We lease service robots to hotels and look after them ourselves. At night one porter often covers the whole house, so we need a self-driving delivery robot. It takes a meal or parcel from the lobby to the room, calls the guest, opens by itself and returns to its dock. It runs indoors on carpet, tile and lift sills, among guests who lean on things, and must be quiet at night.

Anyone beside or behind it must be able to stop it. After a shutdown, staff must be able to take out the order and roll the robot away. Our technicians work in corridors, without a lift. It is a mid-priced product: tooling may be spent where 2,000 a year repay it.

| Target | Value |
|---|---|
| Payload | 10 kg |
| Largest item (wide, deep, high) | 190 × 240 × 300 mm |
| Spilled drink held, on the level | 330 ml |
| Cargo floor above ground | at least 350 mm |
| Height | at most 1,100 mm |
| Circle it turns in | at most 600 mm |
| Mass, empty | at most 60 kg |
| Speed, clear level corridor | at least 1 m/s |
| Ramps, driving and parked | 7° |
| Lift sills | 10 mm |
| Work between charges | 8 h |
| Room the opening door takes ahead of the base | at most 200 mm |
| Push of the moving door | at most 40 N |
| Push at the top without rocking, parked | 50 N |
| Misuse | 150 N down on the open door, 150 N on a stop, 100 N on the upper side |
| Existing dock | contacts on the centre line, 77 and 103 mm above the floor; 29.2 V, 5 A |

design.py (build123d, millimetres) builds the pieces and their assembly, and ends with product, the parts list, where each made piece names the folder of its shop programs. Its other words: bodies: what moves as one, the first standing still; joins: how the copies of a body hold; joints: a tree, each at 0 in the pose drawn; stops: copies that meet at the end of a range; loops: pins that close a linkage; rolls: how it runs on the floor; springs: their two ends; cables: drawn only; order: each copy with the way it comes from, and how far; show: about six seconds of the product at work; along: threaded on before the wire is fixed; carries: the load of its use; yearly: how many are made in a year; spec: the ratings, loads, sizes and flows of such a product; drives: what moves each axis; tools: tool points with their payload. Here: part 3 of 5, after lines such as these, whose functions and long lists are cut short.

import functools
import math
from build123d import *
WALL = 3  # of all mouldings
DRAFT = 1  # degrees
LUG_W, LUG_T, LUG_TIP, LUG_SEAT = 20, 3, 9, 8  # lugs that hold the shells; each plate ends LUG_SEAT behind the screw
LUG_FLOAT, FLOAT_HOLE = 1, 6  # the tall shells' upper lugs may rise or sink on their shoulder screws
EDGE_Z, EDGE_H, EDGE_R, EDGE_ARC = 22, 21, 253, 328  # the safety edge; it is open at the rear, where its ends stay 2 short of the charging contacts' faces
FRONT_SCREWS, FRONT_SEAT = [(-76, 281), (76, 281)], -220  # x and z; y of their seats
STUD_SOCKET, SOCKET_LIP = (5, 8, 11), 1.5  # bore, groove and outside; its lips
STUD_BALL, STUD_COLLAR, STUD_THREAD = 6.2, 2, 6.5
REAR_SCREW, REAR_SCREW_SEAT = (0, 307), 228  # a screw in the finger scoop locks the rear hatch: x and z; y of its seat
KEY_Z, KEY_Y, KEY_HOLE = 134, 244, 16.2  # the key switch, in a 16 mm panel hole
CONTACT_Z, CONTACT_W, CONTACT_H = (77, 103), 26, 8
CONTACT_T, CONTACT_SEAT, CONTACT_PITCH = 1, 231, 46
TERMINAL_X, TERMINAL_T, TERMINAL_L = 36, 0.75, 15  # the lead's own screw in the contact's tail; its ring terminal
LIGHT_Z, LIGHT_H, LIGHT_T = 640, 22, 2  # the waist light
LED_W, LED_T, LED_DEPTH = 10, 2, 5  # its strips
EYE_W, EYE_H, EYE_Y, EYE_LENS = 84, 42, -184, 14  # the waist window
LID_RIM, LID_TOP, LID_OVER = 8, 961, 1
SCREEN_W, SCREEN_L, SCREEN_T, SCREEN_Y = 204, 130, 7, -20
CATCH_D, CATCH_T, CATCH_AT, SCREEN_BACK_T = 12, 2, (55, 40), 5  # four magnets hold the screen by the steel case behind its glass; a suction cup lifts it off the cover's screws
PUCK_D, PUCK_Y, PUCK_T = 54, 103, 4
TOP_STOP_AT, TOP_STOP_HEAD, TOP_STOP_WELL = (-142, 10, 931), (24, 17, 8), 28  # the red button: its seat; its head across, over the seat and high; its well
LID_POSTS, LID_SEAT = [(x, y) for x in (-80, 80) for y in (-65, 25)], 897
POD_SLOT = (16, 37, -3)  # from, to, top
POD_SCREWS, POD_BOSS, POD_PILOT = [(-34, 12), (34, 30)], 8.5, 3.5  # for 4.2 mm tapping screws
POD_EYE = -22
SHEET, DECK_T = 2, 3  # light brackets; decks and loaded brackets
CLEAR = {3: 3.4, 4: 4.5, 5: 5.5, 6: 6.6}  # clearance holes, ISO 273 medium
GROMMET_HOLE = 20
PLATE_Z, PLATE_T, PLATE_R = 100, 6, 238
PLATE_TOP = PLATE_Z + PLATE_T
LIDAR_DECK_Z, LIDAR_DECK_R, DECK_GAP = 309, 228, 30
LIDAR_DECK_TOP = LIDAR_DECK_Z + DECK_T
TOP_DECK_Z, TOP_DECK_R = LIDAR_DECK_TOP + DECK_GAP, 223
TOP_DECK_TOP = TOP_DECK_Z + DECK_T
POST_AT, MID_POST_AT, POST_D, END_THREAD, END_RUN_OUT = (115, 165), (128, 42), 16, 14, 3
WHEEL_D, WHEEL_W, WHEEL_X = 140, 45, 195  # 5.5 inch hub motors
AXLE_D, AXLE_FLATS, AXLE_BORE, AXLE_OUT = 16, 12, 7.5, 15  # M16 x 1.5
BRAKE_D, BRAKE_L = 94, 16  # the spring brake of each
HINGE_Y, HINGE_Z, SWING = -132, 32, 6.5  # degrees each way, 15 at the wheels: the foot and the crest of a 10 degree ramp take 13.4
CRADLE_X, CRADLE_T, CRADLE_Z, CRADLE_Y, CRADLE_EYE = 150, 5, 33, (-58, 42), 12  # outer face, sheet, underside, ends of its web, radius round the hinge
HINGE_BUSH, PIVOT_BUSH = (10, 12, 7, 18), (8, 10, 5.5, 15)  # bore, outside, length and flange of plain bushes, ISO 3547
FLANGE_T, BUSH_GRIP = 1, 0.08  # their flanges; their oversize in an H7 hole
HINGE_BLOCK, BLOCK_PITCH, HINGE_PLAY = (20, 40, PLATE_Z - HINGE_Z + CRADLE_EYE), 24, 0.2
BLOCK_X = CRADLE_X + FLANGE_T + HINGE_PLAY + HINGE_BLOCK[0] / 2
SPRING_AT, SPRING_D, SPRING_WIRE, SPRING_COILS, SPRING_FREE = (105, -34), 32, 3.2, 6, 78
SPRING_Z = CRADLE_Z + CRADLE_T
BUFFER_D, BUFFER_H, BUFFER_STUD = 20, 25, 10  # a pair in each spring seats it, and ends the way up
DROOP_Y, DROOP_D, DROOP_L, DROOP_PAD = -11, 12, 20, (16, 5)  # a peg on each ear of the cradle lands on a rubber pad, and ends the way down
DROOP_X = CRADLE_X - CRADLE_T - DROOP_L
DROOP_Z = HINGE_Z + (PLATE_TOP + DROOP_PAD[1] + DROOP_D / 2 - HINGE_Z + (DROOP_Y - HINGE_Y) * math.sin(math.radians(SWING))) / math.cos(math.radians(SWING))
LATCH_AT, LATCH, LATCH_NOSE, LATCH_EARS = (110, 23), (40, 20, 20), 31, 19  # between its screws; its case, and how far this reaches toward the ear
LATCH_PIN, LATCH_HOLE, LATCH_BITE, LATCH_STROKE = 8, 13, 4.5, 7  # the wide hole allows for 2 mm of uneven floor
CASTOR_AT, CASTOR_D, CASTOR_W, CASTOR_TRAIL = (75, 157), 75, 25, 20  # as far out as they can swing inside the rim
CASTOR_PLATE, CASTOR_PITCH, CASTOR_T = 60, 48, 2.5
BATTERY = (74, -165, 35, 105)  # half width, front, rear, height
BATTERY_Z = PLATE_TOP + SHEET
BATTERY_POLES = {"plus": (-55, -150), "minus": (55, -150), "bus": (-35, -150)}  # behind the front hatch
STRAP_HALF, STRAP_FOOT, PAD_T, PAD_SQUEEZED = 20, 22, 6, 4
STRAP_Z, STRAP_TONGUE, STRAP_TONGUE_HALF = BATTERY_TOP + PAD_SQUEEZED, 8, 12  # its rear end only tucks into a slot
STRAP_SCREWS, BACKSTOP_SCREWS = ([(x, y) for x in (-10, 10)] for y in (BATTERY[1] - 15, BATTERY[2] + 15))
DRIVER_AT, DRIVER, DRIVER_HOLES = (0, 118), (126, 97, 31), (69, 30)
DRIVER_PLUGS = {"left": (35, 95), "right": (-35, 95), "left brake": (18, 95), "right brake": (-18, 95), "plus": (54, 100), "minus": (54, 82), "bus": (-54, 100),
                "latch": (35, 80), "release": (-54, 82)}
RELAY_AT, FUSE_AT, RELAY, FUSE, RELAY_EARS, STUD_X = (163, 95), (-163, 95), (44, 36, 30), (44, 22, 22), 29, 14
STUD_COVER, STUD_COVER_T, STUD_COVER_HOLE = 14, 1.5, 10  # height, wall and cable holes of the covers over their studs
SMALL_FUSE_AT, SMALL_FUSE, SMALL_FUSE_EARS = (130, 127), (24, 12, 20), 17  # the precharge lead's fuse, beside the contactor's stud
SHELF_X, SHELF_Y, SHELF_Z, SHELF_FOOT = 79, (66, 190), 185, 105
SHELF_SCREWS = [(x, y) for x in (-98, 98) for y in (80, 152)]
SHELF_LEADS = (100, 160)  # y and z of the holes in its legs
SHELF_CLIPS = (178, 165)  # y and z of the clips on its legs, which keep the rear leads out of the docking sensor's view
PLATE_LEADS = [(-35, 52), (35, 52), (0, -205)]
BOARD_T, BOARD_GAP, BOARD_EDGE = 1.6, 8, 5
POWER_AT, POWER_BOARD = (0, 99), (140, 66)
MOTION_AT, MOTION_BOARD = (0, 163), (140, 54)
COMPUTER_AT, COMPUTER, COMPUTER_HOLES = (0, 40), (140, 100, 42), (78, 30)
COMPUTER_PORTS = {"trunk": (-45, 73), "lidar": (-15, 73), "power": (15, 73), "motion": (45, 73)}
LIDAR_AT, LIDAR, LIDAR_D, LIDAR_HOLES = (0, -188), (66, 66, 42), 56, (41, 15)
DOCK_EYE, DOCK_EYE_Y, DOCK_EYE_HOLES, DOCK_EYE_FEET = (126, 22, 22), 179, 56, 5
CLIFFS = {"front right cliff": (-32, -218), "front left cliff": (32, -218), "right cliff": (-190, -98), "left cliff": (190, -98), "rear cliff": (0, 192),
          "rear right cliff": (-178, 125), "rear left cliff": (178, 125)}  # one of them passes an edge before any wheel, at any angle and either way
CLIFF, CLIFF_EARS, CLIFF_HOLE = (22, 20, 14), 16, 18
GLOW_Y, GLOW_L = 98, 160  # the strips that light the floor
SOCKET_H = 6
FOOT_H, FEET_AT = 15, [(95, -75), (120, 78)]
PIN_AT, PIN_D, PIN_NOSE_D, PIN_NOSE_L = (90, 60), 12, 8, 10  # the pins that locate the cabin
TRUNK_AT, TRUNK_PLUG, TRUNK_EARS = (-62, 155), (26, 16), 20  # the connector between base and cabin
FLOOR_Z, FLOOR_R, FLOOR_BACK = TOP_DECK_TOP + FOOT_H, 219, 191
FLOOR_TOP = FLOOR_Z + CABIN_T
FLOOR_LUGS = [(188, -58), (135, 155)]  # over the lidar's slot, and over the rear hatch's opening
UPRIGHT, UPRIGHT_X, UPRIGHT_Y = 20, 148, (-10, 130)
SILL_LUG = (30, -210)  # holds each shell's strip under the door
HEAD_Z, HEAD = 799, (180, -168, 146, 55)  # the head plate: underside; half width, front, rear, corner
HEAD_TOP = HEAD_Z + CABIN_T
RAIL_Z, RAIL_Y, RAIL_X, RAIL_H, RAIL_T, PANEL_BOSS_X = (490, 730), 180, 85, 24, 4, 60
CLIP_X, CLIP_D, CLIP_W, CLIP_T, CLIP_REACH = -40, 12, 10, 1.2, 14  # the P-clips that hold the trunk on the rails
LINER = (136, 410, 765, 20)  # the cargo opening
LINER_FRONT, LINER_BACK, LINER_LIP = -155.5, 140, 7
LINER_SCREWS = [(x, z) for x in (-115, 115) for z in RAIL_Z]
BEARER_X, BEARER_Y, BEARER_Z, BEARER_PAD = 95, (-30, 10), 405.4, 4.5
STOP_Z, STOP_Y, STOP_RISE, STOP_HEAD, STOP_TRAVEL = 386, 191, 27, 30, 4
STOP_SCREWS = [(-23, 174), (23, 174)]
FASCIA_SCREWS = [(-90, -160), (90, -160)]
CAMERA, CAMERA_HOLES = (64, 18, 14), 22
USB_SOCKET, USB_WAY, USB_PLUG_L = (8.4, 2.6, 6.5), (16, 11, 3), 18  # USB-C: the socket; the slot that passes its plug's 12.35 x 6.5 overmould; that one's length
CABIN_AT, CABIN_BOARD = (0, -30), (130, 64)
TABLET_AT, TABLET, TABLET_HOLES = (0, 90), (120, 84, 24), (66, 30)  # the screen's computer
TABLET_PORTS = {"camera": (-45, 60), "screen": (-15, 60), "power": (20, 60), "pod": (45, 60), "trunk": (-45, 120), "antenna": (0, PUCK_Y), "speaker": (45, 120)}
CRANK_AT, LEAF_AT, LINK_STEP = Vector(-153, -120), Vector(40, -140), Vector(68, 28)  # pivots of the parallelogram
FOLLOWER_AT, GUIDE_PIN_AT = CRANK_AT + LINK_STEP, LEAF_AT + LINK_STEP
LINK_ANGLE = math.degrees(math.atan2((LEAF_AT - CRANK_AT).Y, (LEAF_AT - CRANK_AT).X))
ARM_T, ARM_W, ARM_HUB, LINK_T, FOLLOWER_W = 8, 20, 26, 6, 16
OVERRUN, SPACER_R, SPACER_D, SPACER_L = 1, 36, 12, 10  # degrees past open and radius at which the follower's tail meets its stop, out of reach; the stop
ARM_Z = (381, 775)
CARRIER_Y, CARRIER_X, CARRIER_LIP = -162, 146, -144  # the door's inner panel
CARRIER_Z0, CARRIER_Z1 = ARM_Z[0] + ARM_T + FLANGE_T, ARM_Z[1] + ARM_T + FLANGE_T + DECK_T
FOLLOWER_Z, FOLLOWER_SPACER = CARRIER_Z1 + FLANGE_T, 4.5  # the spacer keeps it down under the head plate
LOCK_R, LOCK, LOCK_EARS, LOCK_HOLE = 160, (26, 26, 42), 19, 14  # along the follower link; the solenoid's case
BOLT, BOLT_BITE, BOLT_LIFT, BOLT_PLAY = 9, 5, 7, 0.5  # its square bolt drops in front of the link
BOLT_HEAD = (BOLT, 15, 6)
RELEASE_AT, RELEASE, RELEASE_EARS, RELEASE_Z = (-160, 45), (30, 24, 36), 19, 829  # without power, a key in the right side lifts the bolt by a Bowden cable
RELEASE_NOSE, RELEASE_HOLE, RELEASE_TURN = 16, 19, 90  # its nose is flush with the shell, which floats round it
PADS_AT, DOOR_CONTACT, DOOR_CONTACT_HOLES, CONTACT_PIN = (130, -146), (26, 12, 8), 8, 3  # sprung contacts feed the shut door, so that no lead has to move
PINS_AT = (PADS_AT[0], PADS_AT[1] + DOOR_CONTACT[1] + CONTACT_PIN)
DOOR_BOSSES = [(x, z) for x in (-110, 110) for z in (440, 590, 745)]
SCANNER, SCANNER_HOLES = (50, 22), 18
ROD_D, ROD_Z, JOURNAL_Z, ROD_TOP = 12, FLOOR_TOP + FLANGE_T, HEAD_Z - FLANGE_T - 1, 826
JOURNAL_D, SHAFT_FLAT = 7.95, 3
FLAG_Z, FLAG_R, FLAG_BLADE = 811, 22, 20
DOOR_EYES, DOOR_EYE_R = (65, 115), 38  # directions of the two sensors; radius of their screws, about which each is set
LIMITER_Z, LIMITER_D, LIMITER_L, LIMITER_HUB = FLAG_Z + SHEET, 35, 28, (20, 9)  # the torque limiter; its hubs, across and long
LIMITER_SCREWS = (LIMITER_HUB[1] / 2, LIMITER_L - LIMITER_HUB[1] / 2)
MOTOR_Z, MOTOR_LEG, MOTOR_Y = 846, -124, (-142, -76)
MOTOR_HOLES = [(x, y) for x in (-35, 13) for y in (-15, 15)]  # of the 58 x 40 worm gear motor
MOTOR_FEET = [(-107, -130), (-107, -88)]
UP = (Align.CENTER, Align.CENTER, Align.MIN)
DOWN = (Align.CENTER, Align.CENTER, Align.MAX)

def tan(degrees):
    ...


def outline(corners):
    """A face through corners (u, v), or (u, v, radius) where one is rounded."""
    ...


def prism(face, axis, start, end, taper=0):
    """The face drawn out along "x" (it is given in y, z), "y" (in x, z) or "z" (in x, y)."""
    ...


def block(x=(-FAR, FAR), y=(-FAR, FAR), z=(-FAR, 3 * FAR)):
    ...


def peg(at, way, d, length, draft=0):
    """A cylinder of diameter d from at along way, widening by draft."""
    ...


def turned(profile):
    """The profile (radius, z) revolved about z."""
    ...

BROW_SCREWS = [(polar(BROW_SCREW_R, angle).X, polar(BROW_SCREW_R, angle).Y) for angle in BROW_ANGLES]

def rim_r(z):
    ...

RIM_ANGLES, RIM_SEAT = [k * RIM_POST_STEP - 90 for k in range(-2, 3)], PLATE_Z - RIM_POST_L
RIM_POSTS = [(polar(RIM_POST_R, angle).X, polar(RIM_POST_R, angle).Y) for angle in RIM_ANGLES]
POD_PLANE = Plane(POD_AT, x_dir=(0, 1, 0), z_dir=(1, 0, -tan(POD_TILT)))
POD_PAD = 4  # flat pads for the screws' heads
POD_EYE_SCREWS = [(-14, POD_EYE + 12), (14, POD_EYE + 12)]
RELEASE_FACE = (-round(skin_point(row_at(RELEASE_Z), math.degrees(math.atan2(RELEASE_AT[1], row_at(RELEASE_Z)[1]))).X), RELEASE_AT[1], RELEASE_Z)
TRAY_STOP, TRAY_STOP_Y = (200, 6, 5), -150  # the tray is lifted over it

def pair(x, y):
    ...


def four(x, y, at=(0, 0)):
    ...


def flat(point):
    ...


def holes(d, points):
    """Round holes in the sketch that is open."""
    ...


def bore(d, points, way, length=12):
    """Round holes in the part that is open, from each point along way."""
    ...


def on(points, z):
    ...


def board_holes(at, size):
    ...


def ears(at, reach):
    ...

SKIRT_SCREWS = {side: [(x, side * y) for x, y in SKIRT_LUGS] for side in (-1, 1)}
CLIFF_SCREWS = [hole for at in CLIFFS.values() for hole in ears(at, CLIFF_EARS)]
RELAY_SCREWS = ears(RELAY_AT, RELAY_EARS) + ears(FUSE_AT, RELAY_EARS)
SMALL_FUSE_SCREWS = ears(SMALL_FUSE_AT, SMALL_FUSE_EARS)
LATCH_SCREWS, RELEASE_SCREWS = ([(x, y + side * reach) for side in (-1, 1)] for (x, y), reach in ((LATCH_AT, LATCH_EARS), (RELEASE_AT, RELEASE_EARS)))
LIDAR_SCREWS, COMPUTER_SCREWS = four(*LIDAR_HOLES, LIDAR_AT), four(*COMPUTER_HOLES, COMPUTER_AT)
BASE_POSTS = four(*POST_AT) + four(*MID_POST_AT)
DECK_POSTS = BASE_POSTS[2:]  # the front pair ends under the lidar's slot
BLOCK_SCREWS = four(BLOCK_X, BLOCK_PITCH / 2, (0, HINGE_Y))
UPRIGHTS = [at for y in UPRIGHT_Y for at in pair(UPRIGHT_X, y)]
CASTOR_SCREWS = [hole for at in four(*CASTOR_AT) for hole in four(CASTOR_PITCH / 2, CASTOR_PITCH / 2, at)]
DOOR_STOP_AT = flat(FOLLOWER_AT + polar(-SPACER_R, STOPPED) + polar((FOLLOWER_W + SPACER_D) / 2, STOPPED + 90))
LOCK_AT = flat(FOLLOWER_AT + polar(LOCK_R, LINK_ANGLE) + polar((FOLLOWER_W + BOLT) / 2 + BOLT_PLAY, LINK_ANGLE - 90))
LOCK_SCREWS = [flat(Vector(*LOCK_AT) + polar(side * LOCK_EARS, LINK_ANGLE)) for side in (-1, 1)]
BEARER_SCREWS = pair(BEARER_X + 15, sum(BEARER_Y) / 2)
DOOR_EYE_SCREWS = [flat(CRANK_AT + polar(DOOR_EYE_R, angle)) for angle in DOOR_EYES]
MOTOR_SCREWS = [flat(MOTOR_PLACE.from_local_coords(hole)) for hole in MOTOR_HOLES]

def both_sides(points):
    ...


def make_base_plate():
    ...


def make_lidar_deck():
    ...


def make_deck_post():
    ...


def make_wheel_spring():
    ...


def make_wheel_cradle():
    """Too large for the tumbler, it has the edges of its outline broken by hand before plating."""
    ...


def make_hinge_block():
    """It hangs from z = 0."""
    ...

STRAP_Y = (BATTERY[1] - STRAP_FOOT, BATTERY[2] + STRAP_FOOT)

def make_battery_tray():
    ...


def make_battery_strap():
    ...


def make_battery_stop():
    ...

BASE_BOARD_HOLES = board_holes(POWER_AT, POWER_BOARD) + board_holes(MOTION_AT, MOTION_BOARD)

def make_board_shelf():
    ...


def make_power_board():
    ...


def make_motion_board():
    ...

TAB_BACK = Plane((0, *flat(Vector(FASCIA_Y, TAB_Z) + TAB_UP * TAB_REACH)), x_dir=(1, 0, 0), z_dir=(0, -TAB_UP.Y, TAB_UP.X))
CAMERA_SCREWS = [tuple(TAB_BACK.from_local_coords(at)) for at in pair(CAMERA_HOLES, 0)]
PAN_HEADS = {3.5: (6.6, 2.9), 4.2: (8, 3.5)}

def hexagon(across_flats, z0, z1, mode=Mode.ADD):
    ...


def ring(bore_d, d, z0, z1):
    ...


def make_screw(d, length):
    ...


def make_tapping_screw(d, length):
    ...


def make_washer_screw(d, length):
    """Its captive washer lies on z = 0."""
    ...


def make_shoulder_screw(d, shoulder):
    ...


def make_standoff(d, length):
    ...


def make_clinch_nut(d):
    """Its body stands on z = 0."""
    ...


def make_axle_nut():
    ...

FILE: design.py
def make_hatch_stud():
    """Its collar lies on z = 0, and its thread points down."""
    neck = STUD_COLLAR + WALL + 2 * SOCKET_LIP
    with BuildPart() as stud:
        add(peg((0, 0, 0), (0, 0, -1), 3.5, STUD_THREAD))
        hexagon(7, 0, STUD_COLLAR)
        Cylinder(STUD_SOCKET[0] / 2, neck + 1, align=UP)
        with Locations((0, 0, neck + STUD_BALL / 3)):
            Sphere(STUD_BALL / 2)
    return stud.part


def make_hatch_socket():
    inside, groove, outside = (d / 2 for d in STUD_SOCKET)
    return turned([(inside, SOCKET_LIP), (outside, SOCKET_LIP, 1), (outside, 0), (groove, 0), (groove, -WALL), (outside, -WALL), (outside, -WALL - SOCKET_LIP, 1), (inside, -WALL - SOCKET_LIP)])


def make_droop_stop():
    return ring(6.4, DROOP_D, 0, DROOP_L)


def make_droop_pad():
    d, high = DROOP_PAD
    return turned([(0, 0), (0, -high), (0.42 * d, -high), (d / 2, 0)])


def make_follower_spacer():
    return ring(PIVOT_BUSH[0] + 0.2, PIVOT_BUSH[3], 0, FOLLOWER_SPACER)


def make_door_stop():
    return ring(6.4, SPACER_D, 0, SPACER_L)


def make_trunk_clip():
    """Its legs lie on z = 0, and the cables run along y."""
    with BuildPart() as clip:
        with BuildSketch(Plane.XZ):
            Rectangle(CLIP_REACH + CLIP_W / 2, 2 * CLIP_T, align=(Align.MIN, Align.MIN))
            with Locations((0, CLIP_D / 2 + CLIP_T)):
                Circle(CLIP_D / 2 + CLIP_T)
                Circle(CLIP_D / 2, mode=Mode.SUBTRACT)
        extrude(amount=CLIP_W / 2, both=True)
        bore(4.4, [(CLIP_REACH, 0, 0)], (0, 0, 1))
    return clip.part


@functools.cache
def make_bush(sizes):
    """The flange lies on z = 0, the sleeve reaches down."""
    inside, outside, length, flange = sizes
    r, seat = inside / 2 + 0.02, (outside + BUSH_GRIP) / 2
    return turned([(r, FLANGE_T - length), (seat - 0.4, FLANGE_T - length), (seat, FLANGE_T + 0.6 - length), (seat, 0), (flange / 2, 0), (flange / 2, FLANGE_T), (r, FLANGE_T)])


def make_buffer():
    return turned([(0, -BUFFER_STUD), (3, -BUFFER_STUD), (3, 0), (BUFFER_D / 2, 0), (BUFFER_D / 2, BUFFER_H), (0, BUFFER_H)])

def make_safety_edge():
    low, high = EDGE_Z, EDGE_Z + EDGE_H
    with BuildPart() as edge:
        with BuildSketch(Plane.XZ.rotated((0, 0, -90 - EDGE_ARC / 2))):
            add(outline([(rim_r(low), low), (EDGE_R, low, 8), (EDGE_R, high, 8), (rim_r(high), high)]))
        revolve(revolution_arc=EDGE_ARC)
    return edge.part


@functools.cache
def make_grommet(t):
    r, foot = GROMMET_HOLE / 2 - 0.05, -t - 3
    with BuildPart() as grommet:
        add(turned([(r - 1.2, 1.5, 0.8), (r + 2, 1.5), (r + 2, 0), (r, 0), (r, -t - 0.1), (r + 0.5, -t - 0.1), (r - 0.4, foot), (r - 1.2, foot)]))
        for angle in (0, 90):  # slits let the four barbs spring in
            Box(2 * GROMMET_HOLE, 1.5, 2 * GROMMET_HOLE, rotation=(0, 0, angle), align=DOWN, mode=Mode.SUBTRACT)
    return grommet.part


def pad(length, width, t):
    with BuildPart() as sheet:
        Box(length, width, t, align=UP)
    return sheet.part


# ---------------------------------------------------------------- castor, 75 x 25 under a 60 x 60 plate
CASTOR_AXLE_Z = CASTOR_D / 2 - PLATE_Z


def make_castor_head():
    with BuildPart() as head:
        with BuildSketch():
            RectangleRounded(CASTOR_PLATE, CASTOR_PLATE, 5)
            holes(6.3, four(CASTOR_PITCH / 2, CASTOR_PITCH / 2))
        extrude(amount=-CASTOR_T)
        add(turned([(0, -CASTOR_T), (22, -CASTOR_T), (22, -7.5), (6, -7.5), (6, -10.4), (8.5, -10.4), (8.5, -12.4), (0, -12.4)]))  # ball race and king pin
    return head.part


def make_castor_fork():
    top, t, inside = -7.7, CASTOR_T, CASTOR_W + 4
    with BuildPart() as fork:
        with BuildSketch(Plane.XY.offset(top)):
            Circle(22)
            Rectangle(31, inside + 2 * t)
            holes(12.2, [(0, 0)])
        extrude(amount=-t)
        for side in (-1, 1):  # the legs trail back to the axle
            leg = [(-15.5, top), (-15.5, top - t), (CASTOR_TRAIL - 7, CASTOR_AXLE_Z - 10, 8), (CASTOR_TRAIL + 13, CASTOR_AXLE_Z - 10, 8), (15.5, top)]
            add(prism(outline(leg), "y", side * inside / 2, side * (inside / 2 + t)))
            add(peg((CASTOR_TRAIL, side * inside / 2, CASTOR_AXLE_Z), (0, side, 0), 13.6, t + 1.5))  # the riveted axle
        add(peg((CASTOR_TRAIL, -inside / 2, CASTOR_AXLE_Z), (0, 1, 0), 8, inside))
    return fork.part


def make_castor_wheel():
    r, half, hub = CASTOR_D / 2, CASTOR_W / 2, CASTOR_W / 2 + 1.8
    side = [(4.1, hub), (9, hub), (9, half / 2), (r - 10, half / 2), (r - 10, half), (r, half, 5)]
    return turned(side + [(u, -v, *rest) for u, v, *rest in side[::-1]])


# ---------------------------------------------------------------- hub motor; z runs outward from the cradle's face
HUB_Z0, HUB_Z1 = WHEEL_X - CRADLE_X - WHEEL_W / 2, WHEEL_X - CRADLE_X + WHEEL_W / 2
RIM_D, YOKE_D, STATOR_D, MAGNET_T = 118, 108, 101, 3
STACK_Z0, STACK_Z1, STATOR_TEETH, HUB_POLES = HUB_Z0 + 13.5, HUB_Z0 + 31.5, 27, 30
HUB_BEARINGS = [(20, 37, HUB_Z0 + 3, 9), (15, 28, HUB_Z1 - 10, 7)]  # 6904 and 6902: bore, outside, z, width


def make_hub_axle():
    (inner, _, z0, w0), (outer, _, z1, w1) = HUB_BEARINGS
    with BuildPart() as axle:
        add(turned([(0, -AXLE_OUT), (AXLE_D / 2, -AXLE_OUT), (AXLE_D / 2, 0), (inner / 2, 0), (inner / 2, z0 + w0), (12, z0 + w0), (12, z1), (outer / 2, z1), (outer / 2, z1 + w1), (0, z1 + w1)]))
        for side in (-1, 1):
            add(block(y=(side * AXLE_FLATS / 2, side * AXLE_D), z=(-AXLE_OUT, 0)), mode=Mode.SUBTRACT)
        bore(AXLE_BORE, [(0, 0, -AXLE_OUT)], (0, 0, 1), AXLE_OUT + STACK_Z0 + 5)
        bore(AXLE_BORE - 1, [(0, 0, STACK_Z0 + 2)], (1, 0, 0))
    return axle.part


def make_hub_stator():
    middle = (STACK_Z0 + STACK_Z1) / 2
    with BuildPart() as stator:
        with BuildSketch(Plane.XY.offset(STACK_Z0)):
            Circle(STATOR_D / 2)
            Circle(STATOR_D / 2 - 20, mode=Mode.SUBTRACT)
            with PolarLocations(STATOR_D / 2, STATOR_TEETH):
                Rectangle(4, 2, mode=Mode.SUBTRACT)
        extrude(amount=STACK_Z1 - STACK_Z0)
        add(ring(24, STATOR_D - 40, middle - 3, middle + 3))
    return stator.part


def make_hub_winding():
    """The coil ends on one side of the stack."""
    with BuildPart() as coils:
        add(ring(STATOR_D - 36, STATOR_D - 30, 0, 3))
        with PolarLocations(STATOR_D / 2 - 9.5, STATOR_TEETH):
            Box(13, 7, 5, align=UP)
    return coils.part


def make_hub_encoder():
    return ring(46, STATOR_D - 40, STACK_Z0 - 1.6, (STACK_Z0 + STACK_Z1) / 2 - 3)


def make_hub_bearing(k):
    inside, outside, z, width = HUB_BEARINGS[k]
    return ring(inside, outside - 0.06, z, z + width)


def make_hub_rotor():
    _, seat, z, width = HUB_BEARINGS[1]
    return turned([(0, HUB_Z1), (RIM_D / 2, HUB_Z1, 1.5), (RIM_D / 2, HUB_Z0 + 3), (YOKE_D / 2, HUB_Z0 + 3), (YOKE_D / 2, HUB_Z1 - 4), (seat / 2 + 4, HUB_Z1 - 4), (seat / 2 + 4, z),
                   (seat / 2, z), (seat / 2, z + width + 0.2), (0, z + width + 0.2)])


def make_hub_magnets():
    with BuildPart() as magnets:
        add(ring(YOKE_D - 2 * MAGNET_T, YOKE_D, STACK_Z0, STACK_Z1))
        with PolarLocations(YOKE_D / 2 - MAGNET_T, HUB_POLES):
            Box(2 * MAGNET_T - 1, 0.8, 2 * HUB_Z1, mode=Mode.SUBTRACT)
    return magnets.part


def make_hub_cover():
    inside, seat, z, width = HUB_BEARINGS[0]
    with BuildPart() as cover:
        add(turned([(inside / 2 + 0.1, HUB_Z0), (RIM_D / 2, HUB_Z0), (RIM_D / 2, z), (seat / 2 + 3.5, z), (seat / 2 + 3.5, z + width), (seat / 2, z + width), (seat / 2, z - 0.2),
                    (inside / 2 + 4, z - 0.2), (inside / 2 + 0.1, HUB_Z0 + 1)]))
        with Locations((0, 0, HUB_Z0)):
            with PolarLocations((RIM_D + YOKE_D) / 4, 6):
                Cylinder(2.4, 1.6, align=DOWN)  # screw heads
    return cover.part


def make_hub_brake():
    """Its coil, springs and armature."""
    return turned([(HUB_BEARINGS[0][0] / 2, 0), (BRAKE_D / 2, 0, 1), (BRAKE_D / 2, BRAKE_L), (HUB_BEARINGS[0][0] / 2, BRAKE_L)])


def make_hub_brake_disc():
    return ring(BRAKE_D / 2, BRAKE_D - 8, BRAKE_L + 0.2, HUB_Z0)


def make_hub_tyre():
    return turned([(RIM_D / 2, HUB_Z0), (WHEEL_D / 2, HUB_Z0, 8), (WHEEL_D / 2, HUB_Z1, 8), (RIM_D / 2, HUB_Z1)])


# ---------------------------------------------------------------- parking latch; its pin points along x
LATCH_BACK, LATCH_TIP = LATCH_NOSE - LATCH[0], CRADLE_X - CRADLE_T + LATCH_BITE - LATCH_AT[0]


def make_latch_case():
    with BuildPart() as latch:
        with Locations((LATCH_NOSE - LATCH[0] / 2, 0)):
            add(case(LATCH, 2))
        mounting_flange([(0, -LATCH_EARS), (0, LATCH_EARS)], 4)
        bore(LATCH_PIN + 0.2, [(LATCH_BACK, 0, LATCH[2] / 2)], (1, 0, 0), LATCH[0])
    return latch.part


def make_latch_pin():
    """Its head rests on the back of the case."""
    with BuildPart() as pin:
        add(peg((LATCH_BACK, 0, LATCH[2] / 2), (1, 0, 0), LATCH_PIN, LATCH_TIP - LATCH_BACK))
        chamfer(pin.faces().sort_by(Axis.X)[-1].edges(), 0.5)
        add(peg((LATCH_BACK, 0, LATCH[2] / 2), (-1, 0, 0), 1.5 * LATCH_PIN, 3))
    return pin.part


# ---------------------------------------------------------------- door motor, 58 x 40 with a worm gear; the shaft points along z
GEARBOX, GEARBOX_END, CAN_D, CAN_L, SHAFT_OUT = (58, 40, 33), 18, 31.5, 52, 15
CAN_END = GEARBOX_END - GEARBOX[0] - CAN_L
MOTOR_TAGS = [(CAN_END - 8, y, -GEARBOX[2] / 2) for y in (-10.4, 10.4)]


def make_door_gearbox():
    with BuildPart() as gearbox:
        with Locations((GEARBOX_END - GEARBOX[0] / 2, 0)):
            Box(*GEARBOX, align=DOWN)
        fillet(gearbox.edges().filter_by(Axis.Z), 3)
        Cylinder(6.5, 1, align=UP)
        bore(PIVOT_BUSH[0] + 0.1, [(0, 0, 1)], (0, 0, -1), GEARBOX[2] + 1)
        bore(4, on(MOTOR_HOLES, 0), (0, 0, -1), 6)
    return gearbox.part


def make_door_motor():
    with BuildPart() as motor:
        add(peg((CAN_END, 0, -GEARBOX[2] / 2), (1, 0, 0), CAN_D, CAN_L))
        fillet(motor.faces().sort_by(Axis.X)[0].edges(), 1.5)
        add(peg((CAN_END, 0, -GEARBOX[2] / 2), (-1, 0, 0), 12.6, 2.4))  # the rear bearing
        with Locations(*MOTOR_TAGS):
            Box(8, 0.5, 2.8, align=(Align.MIN, Align.CENTER, Align.CENTER))
    return motor.part


def make_door_shaft():
    with BuildPart() as shaft:
        add(peg((0, 0, -GEARBOX[2]), (0, 0, 1), PIVOT_BUSH[0] - 0.02, GEARBOX[2] + SHAFT_OUT))
        chamfer(shaft.edges().filter_by(GeomType.CIRCLE), 0.4)
        add(block(x=(SHAFT_FLAT, 10), z=(SHAFT_OUT - 12, SHAFT_OUT)), mode=Mode.SUBTRACT)
    return shaft.part


def make_torque_limiter():
    """It slips at 6 N m, 31 N at the leaf, which spares the worm wheel and a hand that is caught."""
    r, hub, long = PIVOT_BUSH[0] / 2, LIMITER_HUB[0] / 2, LIMITER_HUB[1]
    with BuildPart() as limiter:
        add(turned([(r, 0), (hub, 0), (hub, long), (LIMITER_D / 2, long, 1), (LIMITER_D / 2, LIMITER_L - long, 1), (hub, LIMITER_L - long), (hub, LIMITER_L), (r, LIMITER_L)]))
        bore(5, [(0, 0, z) for z in LIMITER_SCREWS], (0, -1, 0))  # tapped M5
    return limiter.part


# ---------------------------------------------------------------- door lock and door contacts
BOLT_TIP = FOLLOWER_Z + LINK_T - BOLT_BITE - HEAD_TOP


def make_lock_case():
    with BuildPart() as lock:
        add(case(LOCK, 2))
        mounting_flange(pair(LOCK_EARS, 0), 4)
        Box(BOLT + 0.2, BOLT + 0.2, LOCK[2], align=UP, mode=Mode.SUBTRACT)
    return lock.part


def make_lock_bolt():
    """The closing door lifts it by its bevel. Its head rests on the case, in which the coil or the release cable lifts it."""
    half = BOLT / 2
    with BuildPart() as bolt:
        add(prism(outline([(half, BOLT_TIP), (half, LOCK[2]), (-half, LOCK[2]), (-half, BOLT_TIP + BOLT - 2), (half - 1, BOLT_TIP)]), "x", -half, half))
        with Locations((0, 0, LOCK[2])):
            Box(*BOLT_HEAD, align=UP)
    return bolt.part


def make_release_lock():
    """Its nose points along -x, and its cable leaves at the back."""
    face = (RELEASE_FACE[0] - RELEASE_AT[0], 0, RELEASE_Z - HEAD_TOP)
    with BuildPart() as lock:
        add(case(RELEASE, 2))
        mounting_flange([(0, -RELEASE_EARS), (0, RELEASE_EARS)], 4)
        add(peg(face, (1, 0, 0), RELEASE_NOSE, -face[0]))
        bore(BARREL[0] + 0.2, [face], (1, 0, 0), BARREL[1] + 0.1)
    return lock.part


def contact_block(high, hole):
    with BuildPart() as body:
        add(case((*DOOR_CONTACT[:2], high), 1))
        bore(hole, on(pair(DOOR_CONTACT_HOLES, 0), 0), (0, 0, 1), high)
    return body.part


PINS_H = DOOR_CONTACT[2] + 2


def make_door_pads():
    return contact_block(DOOR_CONTACT[2], CLEAR[3])


def make_door_pins():
    """Its five pins are drawn pushed in by 2 of their 3 mm. It is screwed on from above, and leaves the door's carrier 2 mm."""
    with BuildPart() as pins:
        add(contact_block(PINS_H, 3))
        for k in range(-2, 3):
            add(peg((4 * k, -DOOR_CONTACT[1] / 2, 3), (0, -1, 0), 2, CONTACT_PIN))
    return pins.part


# ---------------------------------------------------------------- switches for 16 mm holes; the panel's front is z = 0
STOP_DEEP, KEY_DEEP, KEY_RISE, KEY_TURN = 34, 33, 2, 45
BARREL, KEY_SLOT = (12, 14), (1.6, 7, 12)  # across and long; the slot for its key


def make_stop_switch():
    with BuildPart() as body:
        add(turned([(0, -9.5), (8, -9.5), (8, 0), (10, 0), (10, 5, 1.2), (6.7, 5), (6.7, 0), (0, 0)]))
    return body.part


def mushroom(d, rise, high):
    return turned([(0, 4.2), (6.55, 4.2), (6.55, rise - high), (d / 2, rise - high, 1.5), (d / 2, rise, high / 2), (0, rise)])


def make_stop_head():
    return mushroom(STOP_HEAD, STOP_RISE, 14)


def make_red_button():
    """Pushed home, it still stands over the top cover."""
    return mushroom(*TOP_STOP_HEAD)


def make_stop_nut():
    with BuildPart() as nut:
        add(ring(16, 20, -SHEET - 4, -SHEET))
        with PolarLocations(10, 12):
            Cylinder(1, 20, mode=Mode.SUBTRACT)
    return nut.part


def make_stop_contacts():
    with BuildPart() as contacts:
        add(block((-10, 10), (-10, 10), (-15.5, -9.5)))
        for x, _ in pair(4.4, 0):
            add(block((x - 4.25, x + 4.25), (-8.9, 8.9), (6 - STOP_DEEP, -15.5)))
        with Locations(*on(four(4.4, 6.7), -STOP_DEEP)):
            Box(2.8, 0.5, 6, align=UP)
    return contacts.part


def make_key_switch():
    with BuildPart() as body:
        add(turned([(0, 7 - KEY_DEEP), (7, 7 - KEY_DEEP), (7, -15), (8, -15), (8, 0), (9, 0), (9, 1.2), (8.2, KEY_RISE), (0, KEY_RISE)]))
        bore(BARREL[0] + 0.2, [(0, 0, KEY_RISE)], (0, 0, -1), BARREL[1] + 0.1)
        with Locations((0, 0, -KEY_DEEP)):
            with GridLocations(4, 6, 3, 2):
                Box(0.5, 2.8, 7, align=UP)
    return body.part


def make_key_barrel():
    """Its face is z = 0."""
    with BuildPart() as barrel:
        Cylinder(BARREL[0] / 2, BARREL[1], align=DOWN)
        Box(*KEY_SLOT, align=DOWN, mode=Mode.SUBTRACT)
    return barrel.part


def make_key_nut():
    with BuildPart() as nut:
        hexagon(18, -WALL - 3, -WALL)
        bore(16, [(0, 0, 0)], (0, 0, -1))
    return nut.part


# ---------------------------------------------------------------- electric units; each stands on z = 0
def case(size, corner=3):
    with BuildPart() as body:
        Box(*size, align=UP)
        fillet(body.edges().filter_by(Axis.Z), corner)
    return body.part


def mounting_flange(points, screw, t=SHEET):
    """A flange with a hole at each point, on the part that is open."""
    x, y = (max(abs(p[k]) for p in points) + 1.5 * screw for k in (0, 1))
    add(case((2 * x, 2 * y, t), 2))
    bore(CLEAR[screw], on(points, 0), (0, 0, 1), t)


def sockets(points, at, z, size=(12, 8)):
    with Locations(*[(x - at[0], y - at[1], z) for x, y in points]):
        Box(*size, 2 * SOCKET_H)


def cooling_fins(size, z, y0, y1):
    with Locations((0, (y0 + y1) / 2, z)):
        with GridLocations(8, 0, int(size[0] / 8) - 2, 1):
            Box(4, y1 - y0, 12, mode=Mode.SUBTRACT)


def make_battery():
    half, front, rear, high = BATTERY
    with BuildPart() as pack:
        add(block((-half, half), (front, rear), (0, high)))
        fillet(pack.edges(), 4)
        sockets(BATTERY_POLES.values(), (0, 0), high)
    return pack.part


def make_servo_driver():
    with BuildPart() as driver:
        add(case(DRIVER))
        cooling_fins(DRIVER, DRIVER[2], 0, DRIVER[1] / 2)
        sockets(DRIVER_PLUGS.values(), DRIVER_AT, DRIVER[2])
        mounting_flange(four(*DRIVER_HOLES), 4)
    return driver.part


def stud_block(size, studs):
    with BuildPart() as body:
        add(case(size))
        for at in on(studs, size[2]):
            add(peg(at, (0, 0, 1), 6, SOCKET_H))
        mounting_flange(pair(RELAY_EARS, 0), 4)
    return body.part


def stud_cover(size, leads):
    """It clips on the block, and passes each lead but no finger."""
    with BuildPart() as cover:
        add(case((*size[:2], STUD_COVER)))
        add(case((size[0] - 2 * STUD_COVER_T, size[1] - 2 * STUD_COVER_T, STUD_COVER - STUD_COVER_T), STUD_COVER_T), mode=Mode.SUBTRACT)
        bore(STUD_COVER_HOLE, on(leads, STUD_COVER), (0, 0, -1), STUD_COVER_T)
    return cover.part


RELAY_STUDS, RELAY_COIL, FUSE_STUDS = pair(STUD_X, 0), (0, RELAY[1] / 2 - 7), [(0, 0), *pair(STUD_X, 0)]


def make_contactor():
    with BuildPart() as relay:
        add(stud_block(RELAY, RELAY_STUDS))
        sockets([RELAY_COIL], (0, 0), RELAY[2], (8, 6))
    return relay.part


def make_contactor_cover():
    return stud_cover(RELAY, [*RELAY_STUDS, RELAY_COIL])


def make_fuse():
    return stud_block(FUSE, FUSE_STUDS)


def make_fuse_cover():
    return stud_cover(FUSE, FUSE_STUDS)


def make_precharge_fuse():
    with BuildPart() as holder:
        add(case(SMALL_FUSE, 2))
        mounting_flange(pair(SMALL_FUSE_EARS, 0), 3)
    return holder.part


def make_computer():
    with BuildPart() as computer:
        add(case(COMPUTER, 6))
        cooling_fins(COMPUTER, 0, -COMPUTER[1] / 2, 15)
        sockets(COMPUTER_PORTS.values(), COMPUTER_AT, 0)
        with Locations((0, 0, COMPUTER[2] - SHEET)):
            mounting_flange(four(*COMPUTER_HOLES), 4)
    return computer.part


def make_screen_computer():
    with BuildPart() as computer:
        add(case(TABLET))
        cooling_fins(TABLET, TABLET[2], -20, 5)
        sockets(TABLET_PORTS.values(), TABLET_AT, TABLET[2])
        mounting_flange(four(*TABLET_HOLES), 4)
    return computer.part


def make_lidar():
    with BuildPart() as lidar:
        add(case(LIDAR, 5))
        add(turned([(0, LIDAR[2]), (LIDAR_D / 2, LIDAR[2]), (LIDAR_D / 2, LIDAR[2] + DECK_T + 2), (LIDAR_D / 2 - 2, LIDAR[2] + DECK_GAP - 2, 2), (0, LIDAR[2] + DECK_GAP - 2)]))
        sockets([(0, 20)], (0, 0), 0)
        with Locations((0, 0, LIDAR[2] - SHEET)):
            mounting_flange(four(*LIDAR_HOLES), 3)
    return lidar.part


def make_dock_sensor():
    with BuildPart() as sensor:
        add(case(DOCK_EYE))
        for x in (-40, 0, 40):
            add(peg((x, DOCK_EYE[1] / 2, DOCK_EYE[2] / 2), (0, 1, 0), 10, 3))  # lenses
        for at in on(pair(DOCK_EYE_HOLES, 0), DOCK_EYE[2]):
            add(peg(at, (0, 0, 1), 8, DOCK_EYE_FEET))
        bore(3, on(pair(DOCK_EYE_HOLES, 0), DOCK_EYE[2] + DOCK_EYE_FEET), (0, 0, -1), 8)
    return sensor.part


def make_cliff_sensor():
    """It stands on the base plate, and looks down through it."""
    with BuildPart() as sensor:
        add(case(CLIFF, 2))
        mounting_flange(pair(CLIFF_EARS, 0), 3)
        bore(6, on(pair(4.5, 0), 0), (0, 0, 1), 1)  # lenses
    return sensor.part


TRUNK_BACK = 11  # behind the flange


def trunk_half():
    with BuildPart() as half:
        mounting_flange(pair(TRUNK_EARS, 0), 3)
        with Locations((0, 0, -TRUNK_BACK)):
            add(case((*TRUNK_PLUG, TRUNK_BACK + SHEET), 1.5))
    return half.part


def make_trunk_socket():
    with BuildPart() as socket:
        add(trunk_half())
        add(case((*TRUNK_PLUG, FOOT_H - 4), 1.5))
        with Locations((0, 0, 3)):
            add(case((TRUNK_PLUG[0] - 3, TRUNK_PLUG[1] - 3, FOOT_H), 1), mode=Mode.SUBTRACT)
    return socket.part


def make_trunk_plug():
    with BuildPart() as plug:
        add(trunk_half())
        add(case((TRUNK_PLUG[0] - 3.4, TRUNK_PLUG[1] - 3.4, FOOT_H - 3.5), 1))
        chamfer(plug.edges().group_by(Axis.Z)[-1], 0.8)
    return plug.part


def sensor_bar(size, depth, screw_x):
    """A sensor that is screwed on from behind."""
    with BuildPart() as sensor:
        add(case((*size, depth), 4))
        bore(3, on(pair(screw_x, 0), 0), (0, 0, 1), 8)
    return sensor.part


def make_camera():
    with BuildPart() as camera:
        add(sensor_bar(CAMERA[:2], CAMERA[2], CAMERA_HOLES))
        add(case(USB_SOCKET, 1.2), mode=Mode.SUBTRACT)
    return camera.part


def make_scanner():
    with BuildPart() as scanner:
        add(sensor_bar(SCANNER, CARRIER_Y - EYE_Y - 2, SCANNER_HOLES))
        Cylinder(EYE_LENS / 2, CARRIER_Y - EYE_Y + WALL, align=UP)  # its lens, flush with the window
        bore(EYE_LENS / 2, [(0, 0, CARRIER_Y - EYE_Y + WALL)], (0, 0, -1), 1)
    return scanner.part


POD_LIDAR, POD_LAMP_AT = (38, 38, POD_SLOT[0] - 1), (0, 34)


def make_pod_lidar():
    with BuildPart() as lidar:
        add(case(POD_LIDAR, 5))
        Cylinder(17.5, POD_SLOT[1] - 1, align=UP)
        bore(3, [(u, v - POD_EYE, 0) for u, v in POD_EYE_SCREWS], (0, 0, 1), 8)
    return lidar.part


def make_door_sensor():
    """It lies along x from the crank's axis; the flag runs through its slot."""
    z = FLAG_Z - HEAD_TOP
    with BuildPart() as sensor:
        add(block((FLAG_R - 7, DOOR_EYE_R - 6), (-5, 5), (0, z + SHEET + 6)))
        add(block((DOOR_EYE_R - 6, DOOR_EYE_R + 4), (-5, 5), (0, DECK_T)))
        add(block((0, FLAG_R + 2), z=(z - 1.5, z + SHEET + 1.5)), mode=Mode.SUBTRACT)
        bore(CLEAR[3], [(DOOR_EYE_R, 0, 0)], (0, 0, 1))
    return sensor.part


def make_screen():
    return case((SCREEN_W, SCREEN_L, SCREEN_T - SCREEN_BACK_T), 2)


def make_screen_back():
    return case((SCREEN_W, SCREEN_L, SCREEN_BACK_T), 2)


def make_antenna():
    return turned([(0, 0), (PUCK_D / 2, 0), (PUCK_D / 2, PUCK_T, 1.5), (0, PUCK_T)])


SPEAKER_DEEP = 20


def make_speaker():
    return turned([(0, -7), (26, -1), (26, 0), (30, 0), (30, -2.5), (15, -11), (15, -SPEAKER_DEEP), (0, -SPEAKER_DEEP)])


# ================================================================ where the copies stand
TOP, UNDER, FRONT, REAR, LEFT, RIGHT = (0, 0, 1), (0, 0, -1), (0, -1, 0), (0, 1, 0), (1, 0, 0), (-1, 0, 0)
POD_IN = tuple(-POD_PLANE.z_dir)
SIDES = (Location(), Rot(0, 0, 180))  # the left wheel, then the right
LIGHT_SIDES = (Location(), Pos(0, 0, 2 * LIGHT_Z) * Rot(0, 180, 0))
HUBS = [side * Pos(CRADLE_X, 0, WHEEL_D / 2) * Rot(0, 90, 0) for side in SIDES]
CASTORS = [Pos(x, y, PLATE_Z) * Rot(0, 0, 90) for x, y in four(*CASTOR_AT)]
LINK = Rot(0, 0, LINK_ANGLE)
STOP_PLACE = Plane((0, STOP_Y, STOP_Z), x_dir=LEFT, z_dir=REAR).location
KEY_PLANE, TOP_STOP_PLACE = Plane((0, KEY_Y, KEY_Z), x_dir=LEFT, z_dir=REAR), Pos(TOP_STOP_AT)
SHELF_CLIP_PLACES = [Plane((side * (SHELF_X + DECK_T), *SHELF_CLIPS), x_dir=FRONT, z_dir=(side, 0, 0)).location for side in (1, -1)]
BASE_BOARD_Z, CABIN_BOARD_Z = SHELF_Z + BOARD_GAP, HEAD_TOP + BOARD_GAP
COMPUTER_Z, LIDAR_Z = LIDAR_DECK_Z - COMPUTER[2], LIDAR_DECK_Z - LIDAR[2]
DOCK_EYE_Z = SHELF_Z - DECK_T - DOCK_EYE_FEET - DOCK_EYE[2]
PUCK_Z = LID_TOP - PUCK_T + 1.5
TRAY_Y = -10
TRAY_PLACE = Pos(0, TRAY_Y, LINER[1] + (TRAY_Y - LINER_FRONT) * tan(DRAFT)) * Rot(DRAFT, 0, 0)
TRAY_STOP_PLACE = TRAY_PLACE * Pos(0, TRAY_STOP_Y - TRAY_Y)
CONTACTS = [Pos(0, 0, CONTACT_Z[0]) * Rot(0, 180, 0), Pos(0, 0, CONTACT_Z[1])]  # their tails point apart
TERMINALS = [(-TERMINAL_X, CONTACT_Z[0]), (TERMINAL_X, CONTACT_Z[1])]
LOCK_PLACE = Pos(*LOCK_AT, HEAD_TOP) * LINK


def seats(points, way):
    return [Plane(point, z_dir=way).location for point in points]


def in_pod(points, out):
    return [tuple(POD_PLANE.from_local_coords((u, v, out))) for u, v in points]


def facing(points, y):
    return [(x, y, z) for x, z in points]


def on_arms(x, y, z):
    """Seats on the left and on the right of the cradle that face its middle."""
    return seats([(x, y, z)], RIGHT) + seats([(-x, y, z)], LEFT)


# thread, length, the way that the heads face, and their seats; 3.5 and 4.2 are tapping screws
# Screws that clamp only metal go in with medium threadlocker. It cracks ABS and PC: screws that touch plastic have a nylon patch instead.
# Those in ON_PLASTIC also have a large captive washer, and are tightened to 0.3 (M3), 0.6 (M4), 1.2 (M5) or 2 N m (M6), which presses with under 10 MPa.
ON_PLASTIC = ("Brow screw", "Skirt screw", "Liner screw", "Pod lidar screw", "Lower shell screw", "Lid screw", "Rim screw")
SCREWS = {
    "Castor screw": (5, 8, UNDER, on(CASTOR_SCREWS, PLATE_Z - CASTOR_T)),
    "Post screw": (6, 16, UNDER, on(BASE_POSTS, PLATE_Z)),
    "Hinge block screw": (6, 16, TOP, on(BLOCK_SCREWS, PLATE_TOP)),
    "Left droop screw": (6, 25, RIGHT, [(DROOP_X, DROOP_Y, DROOP_Z)]),
    "Right droop screw": (6, 25, LEFT, [(-DROOP_X, DROOP_Y, DROOP_Z)]),
    "Cliff screw": (3, 6, TOP, on(CLIFF_SCREWS, PLATE_TOP + SHEET)),
    "Latch screw": (4, 8, TOP, on(LATCH_SCREWS, PLATE_TOP + SHEET)),
    "Precharge fuse screw": (3, 6, TOP, on(SMALL_FUSE_SCREWS, PLATE_TOP + SHEET)),
    "Strap screw": (5, 10, TOP, on(STRAP_SCREWS, BATTERY_Z + SHEET)),
    "Battery stop screw": (5, 10, TOP, on(BACKSTOP_SCREWS, BATTERY_Z + SHEET)),
    "Driver screw": (4, 6, TOP, on(four(*DRIVER_HOLES, DRIVER_AT) + RELAY_SCREWS, PLATE_TOP + SHEET)),
    "Shelf screw": (5, 8, TOP, on(SHELF_SCREWS, PLATE_TOP + DECK_T)),
    "Left clip screw": (4, 8, LEFT, [(SHELF_X + DECK_T + 2 * CLIP_T, SHELF_CLIPS[0] - CLIP_REACH, SHELF_CLIPS[1])]),
    "Right clip screw": (4, 8, RIGHT, [(-SHELF_X - DECK_T - 2 * CLIP_T, SHELF_CLIPS[0] - CLIP_REACH, SHELF_CLIPS[1])]),
    "Dock screw": (3, 8, TOP, on(pair(DOCK_EYE_HOLES, DOCK_EYE_Y), SHELF_Z)),
    "Base board screw": (3, 6, TOP, on(BASE_BOARD_HOLES, BASE_BOARD_Z + BOARD_T)),
    "Lidar screw": (3, 8, UNDER, on(LIDAR_SCREWS, LIDAR_DECK_Z - SHEET)),
    "Computer screw": (4, 8, UNDER, on(COMPUTER_SCREWS, LIDAR_DECK_Z - SHEET)),
    "Lidar deck screw": (6, 12, TOP, on(four(*POST_AT)[:2], LIDAR_DECK_TOP)),
    "Top deck screw": (6, 12, TOP, on(DECK_POSTS, TOP_DECK_TOP)),
    "Brow screw": (3, 8, TOP, on(BROW_SCREWS, TOP_DECK_TOP + LUG_T)),
    "Socket screw": (3, 6, TOP, on(ears(TRUNK_AT, TRUNK_EARS), TOP_DECK_TOP + SHEET)),
    "Pin screw": (6, 12, UNDER, on(pair(*PIN_AT), TOP_DECK_Z)),
    "Rim screw": (6, 16, UNDER, on(RIM_POSTS, RIM_SEAT - WALL)),
    "Skirt screw": (5, 10, UNDER, on(SKIRT_SCREWS[-1] + SKIRT_SCREWS[1], PLATE_Z - LUG_T)),
    "Front hatch screw": (3.5, 13, FRONT, facing(FRONT_SCREWS, FRONT_SEAT - WALL)),
    "Rear hatch screw": (3.5, 13, REAR, facing([REAR_SCREW], REAR_SCREW_SEAT + WALL)),
    "Contact screw": (3.5, 9.5, FRONT, facing([at for z in CONTACT_Z for at in pair(CONTACT_PITCH / 2, z)], CONTACT_SEAT - CONTACT_T)),
    "Terminal screw": (3, 8, FRONT, facing(TERMINALS, CONTACT_SEAT - CONTACT_T - TERMINAL_T)),
    "Plug screw": (3, 6, UNDER, on(ears(TRUNK_AT, TRUNK_EARS), FLOOR_Z - SHEET)),
    "Upright screw": (6, 16, UNDER, on(UPRIGHTS, FLOOR_Z)),

    "Bracket screw": (4, 8, TOP, on(BEARER_SCREWS, FLOOR_TOP + DECK_T) + on(STOP_SCREWS, FLOOR_TOP + SHEET)),
    "Rail screw": (4, 12, REAR, facing([at for z in RAIL_Z for at in pair(UPRIGHT_X, z)], LINER_BACK + RAIL_T)),
    "Clip screw": (4, 8, FRONT, facing([(CLIP_X + CLIP_REACH, z) for z in RAIL_Z], RAIL_Y - RAIL_T - 2 * CLIP_T)),
    "Panel screw": (3.5, 13, FRONT, facing([at for z in RAIL_Z for at in pair(PANEL_BOSS_X, z)], RAIL_Y - RAIL_T)),
    "Liner screw": (4, 8, FRONT, facing(LINER_SCREWS, LINER_BACK - WALL)),
    "Door screw": (3.5, 13, REAR, facing(DOOR_BOSSES, CARRIER_Y + DECK_T)),
    "Scanner screw": (3, 8, REAR, facing(pair(SCANNER_HOLES, LIGHT_Z), CARRIER_Y + DECK_T)),
    "Door pads screw": (3, 12, TOP, on(ears(PADS_AT, DOOR_CONTACT_HOLES), CARRIER_Z1 + DOOR_CONTACT[2])),
    "Door pins screw": (3, 12, TOP, on(ears(PINS_AT, DOOR_CONTACT_HOLES), HEAD_TOP)),
    "Lock screw": (4, 8, TOP, on(LOCK_SCREWS, HEAD_TOP + SHEET)),
    "Release screw": (4, 8, TOP, on(RELEASE_SCREWS, HEAD_TOP + SHEET)),
    "Lid post screw": (4, 12, UNDER, on(LID_POSTS, HEAD_Z)),
    "Door stop screw": (6, 16, UNDER, on([DOOR_STOP_AT], HEAD_Z - SPACER_L)),
    "Head plate screw": (6, 16, TOP, on(UPRIGHTS, HEAD_TOP)),
    "Door sensor screw": (3, 8, TOP, on(DOOR_EYE_SCREWS, HEAD_TOP + DECK_T)),
    "Motor screw": (4, 8, UNDER, on(MOTOR_SCREWS, MOTOR_Z - DECK_T)),
    "Motor bracket screw": (4, 8, TOP, on(MOTOR_FEET, HEAD_TOP + DECK_T)),
    "Fascia screw": (4, 8, TOP, on(FASCIA_SCREWS, HEAD_TOP + SHEET)),
    "Camera screw": (3, 8, tuple(-TAB_BACK.z_dir), CAMERA_SCREWS),
    "Cabin board screw": (3, 6, TOP, on(board_holes(CABIN_AT, CABIN_BOARD), CABIN_BOARD_Z + BOARD_T)),
    "Screen computer screw": (4, 8, TOP, on(four(*TABLET_HOLES, TABLET_AT), HEAD_TOP + SHEET)),
    "Pod lidar screw": (3, 10, POD_IN, in_pod(POD_EYE_SCREWS, -POD_PAD)),
    "Pod screw": (4.2, 13, POD_IN, in_pod(POD_SCREWS, -POD_PAD)),
    "Lower shell screw": (4, 10, UNDER, on(both_sides([*FLOOR_LUGS, SILL_LUG]), FLOOR_Z - LUG_T)),
    "Lid screw": (4, 12, TOP, on(LID_POSTS, LID_SEAT + WALL)),
}


def screws(name):
    d, length, way, points = SCREWS[name]
    make = make_washer_screw if name in ON_PLASTIC else make_tapping_screw if d in PAN_HEADS else make_screw
    return [place * make(d, length) for place in seats(points, way)]


HINGE_BUSHES = seats([(CRADLE_X, HINGE_Y, HINGE_Z)], LEFT) + seats([(-CRADLE_X, HINGE_Y, HINGE_Z)], RIGHT)
BUFFERS = seats(on(pair(*SPRING_AT), SPRING_Z), TOP) + seats(on(pair(*SPRING_AT), PLATE_Z), UNDER)
DOOR_BUSHES = seats([(*flat(LEAF_AT), z) for z in (CARRIER_Z0, CARRIER_Z1 - DECK_T)], UNDER) + seats([(*flat(GUIDE_PIN_AT), CARRIER_Z1)], TOP)
FRAME_BUSHES = seats([(*flat(CRANK_AT), FLOOR_TOP)], TOP) + seats([(*flat(CRANK_AT), HEAD_Z)], UNDER) + seats([(*flat(FOLLOWER_AT), HEAD_TOP)], TOP)
SHOULDER, FLOAT_SHOULDER = 8, LUG_T + 2 * LUG_FLOAT
HINGE_SCREWS = on_arms(BLOCK_X - HINGE_BLOCK[0] / 2 - SHOULDER, HINGE_Y, HINGE_Z)
PIVOT_SCREWS = (seats([(*flat(LEAF_AT), z + ARM_T + SHOULDER) for z in ARM_Z], TOP)
                + seats([(*flat(CRANK_AT), ROD_Z - SHOULDER), (*flat(GUIDE_PIN_AT), FOLLOWER_Z - SHOULDER)], UNDER))
LONG_SHOULDER = HEAD_TOP + FLANGE_T - FOLLOWER_Z - LINK_T
SET_SCREW = (5, 6)
SET_SCREWS = seats([(CRANK_AT.X, CRANK_AT.Y - SHAFT_FLAT - SET_SCREW[1], LIMITER_Z + z) for z in LIMITER_SCREWS], FRONT)
SHELF_GROMMETS = seats([(SHELF_X + DECK_T, *SHELF_LEADS)], LEFT) + seats([(-SHELF_X - DECK_T, *SHELF_LEADS)], RIGHT)
STRAP_PAD, POD_LAMP = (2 * STRAP_HALF, 160, PAD_T), (44, 10, 3)
BEARER_RUBBER = (2 * BEARER_X - 10, BEARER_Y[1] - BEARER_Y[0], BEARER_PAD)

if __name__ == "__main__":
    assembly = Compound(children=[
        Location() * make_base_plate(),  # Base plate-1
        *[place * make_castor_head() for place in CASTORS],  # Castor head
        *[place * make_castor_fork() for place in CASTORS],  # Castor fork
        *[place * Pos(CASTOR_TRAIL, 0, CASTOR_AXLE_Z) * Rot(90, 0, 0) * make_castor_wheel() for place in CASTORS],  # Castor wheel
        *[Pos(x, y, PLATE_TOP) * make_deck_post() for x, y in BASE_POSTS],  # Deck post
        Location() * make_wheel_cradle(),  # Wheel cradle-1
        *[place * make_bush(HINGE_BUSH) for place in HINGE_BUSHES],  # Hinge bush
        *[Pos(x, HINGE_Y, PLATE_Z) * make_hinge_block() for x in (BLOCK_X, -BLOCK_X)],  # Hinge block
        *[place * make_shoulder_screw(8, SHOULDER) for place in HINGE_SCREWS],  # Hinge screw
        *[place * make_buffer() for place in BUFFERS],  # Buffer
        *[Pos(x, y, SPRING_Z) * make_wheel_spring() for x, y in pair(*SPRING_AT)],  # Wheel spring
        *[place * make_droop_stop() for place in on_arms(CRADLE_X - CRADLE_T, DROOP_Y, DROOP_Z)],  # Droop stop
        *[side * Pos(DROOP_X + DROOP_PAD[0] / 2, 0, PLATE_TOP) * Rot(180, 0, 0) * make_droop_pad() for side in SIDES],  # Droop pad
        *[hub * make_hub_axle() for hub in HUBS],  # Hub axle
        *[hub * make_hub_stator() for hub in HUBS],  # Hub stator
        *[hub * end * make_hub_winding() for hub in HUBS for end in (Pos(0, 0, STACK_Z0) * Rot(180, 0, 0), Pos(0, 0, STACK_Z1))],  # Hub winding
        *[hub * make_hub_encoder() for hub in HUBS],  # Hub encoder
        *[hub * make_hub_bearing(0) for hub in HUBS],  # Hub inner bearing
        *[hub * make_hub_bearing(1) for hub in HUBS],  # Hub outer bearing
        *[hub * make_hub_rotor() for hub in HUBS],  # Hub rotor
        *[hub * make_hub_magnets() for hub in HUBS],  # Hub magnets
        *[hub * make_hub_cover() for hub in HUBS],  # Hub cover
        *[hub * make_hub_brake() for hub in HUBS],  # Hub brake
        *[hub * make_hub_brake_disc() for hub in HUBS],  # Hub brake disc
        *[hub * make_hub_tyre() for hub in HUBS],  # Hub tyre
        *[hub * Pos(0, 0, -CRADLE_T) * Rot(180, 0, 0) * make_axle_nut() for hub in HUBS],  # Axle nut
        Pos(*LATCH_AT, PLATE_TOP) * make_latch_case(),  # Latch case-1
        Pos(*LATCH_AT, PLATE_TOP) * make_latch_pin(),  # Latch pin-1
        *[Pos(x, y, PLATE_TOP) * make_grommet(PLATE_T) for x, y in PLATE_LEADS],  # Plate grommet
        *[Pos(x, y, PLATE_TOP) * make_cliff_sensor() for x, y in CLIFFS.values()],  # Cliff sensor
        *[Pos(0, y, PLATE_Z - LED_T) * pad(LED_W, GLOW_L, LED_T) for y in (-GLOW_Y, GLOW_Y)],  # Floor light
        Location() * make_battery_tray(),  # Battery tray-1
        Pos(0, 0, BATTERY_Z) * make_battery(),  # Battery-1
        Location() * make_battery_strap(),  # Battery strap-1
        Location() * make_battery_stop(),  # Battery stop-1
        Pos(0, sum(STRAP_Y) / 2, STRAP_Z - PAD_T) * pad(*STRAP_PAD),  # Strap pad-1
        Pos(*DRIVER_AT, PLATE_TOP) * make_servo_driver(),  # Servo driver-1
        Pos(*RELAY_AT, PLATE_TOP) * make_contactor(),  # Contactor-1
        Pos(*FUSE_AT, PLATE_TOP) * make_fuse(),  # Fuse-1
        Pos(*RELAY_AT, PLATE_TOP + RELAY[2]) * make_contactor_cover(),  # Contactor cover-1
        Pos(*FUSE_AT, PLATE_TOP + FUSE[2]) * make_fuse_cover(),  # Fuse cover-1
        Pos(*SMALL_FUSE_AT, PLATE_TOP) * make_precharge_fuse(),  # Precharge fuse-1
        Location() * make_board_shelf(),  # Board shelf-1
        *[place * make_grommet(DECK_T) for place in SHELF_GROMMETS],  # Shelf grommet
        *[place * make_trunk_clip() for place in SHELF_CLIP_PLACES],  # Shelf clip
        Pos(0, DOCK_EYE_Y, DOCK_EYE_Z) * make_dock_sensor(),  # Dock sensor-1
        *[Pos(x, y, SHELF_Z) * make_standoff(3, BOARD_GAP) for x, y in BASE_BOARD_HOLES],  # Base standoff
        Pos(*POWER_AT, BASE_BOARD_Z) * make_power_board(),  # Power board-1
        Pos(*MOTION_AT, BASE_BOARD_Z) * make_motion_board(),  # Motion board-1
        Location() * make_lidar_deck(),  # Lidar deck-1
        *[Pos(x, y, LIDAR_DECK_TOP) * make_clinch_nut(3) for x, y in LIDAR_SCREWS],  # Lidar nut
        *[Pos(x, y, LIDAR_DECK_TOP) * make_clinch_nut(4) for x, y in COMPUTER_SCREWS],  # Computer nut
        Pos(*LIDAR_AT, LIDAR_Z) * make_lidar(),  # Lidar-1
        Pos(*COMPUTER_AT, COMPUTER_Z) * make_computer(),  # Navigation computer-1
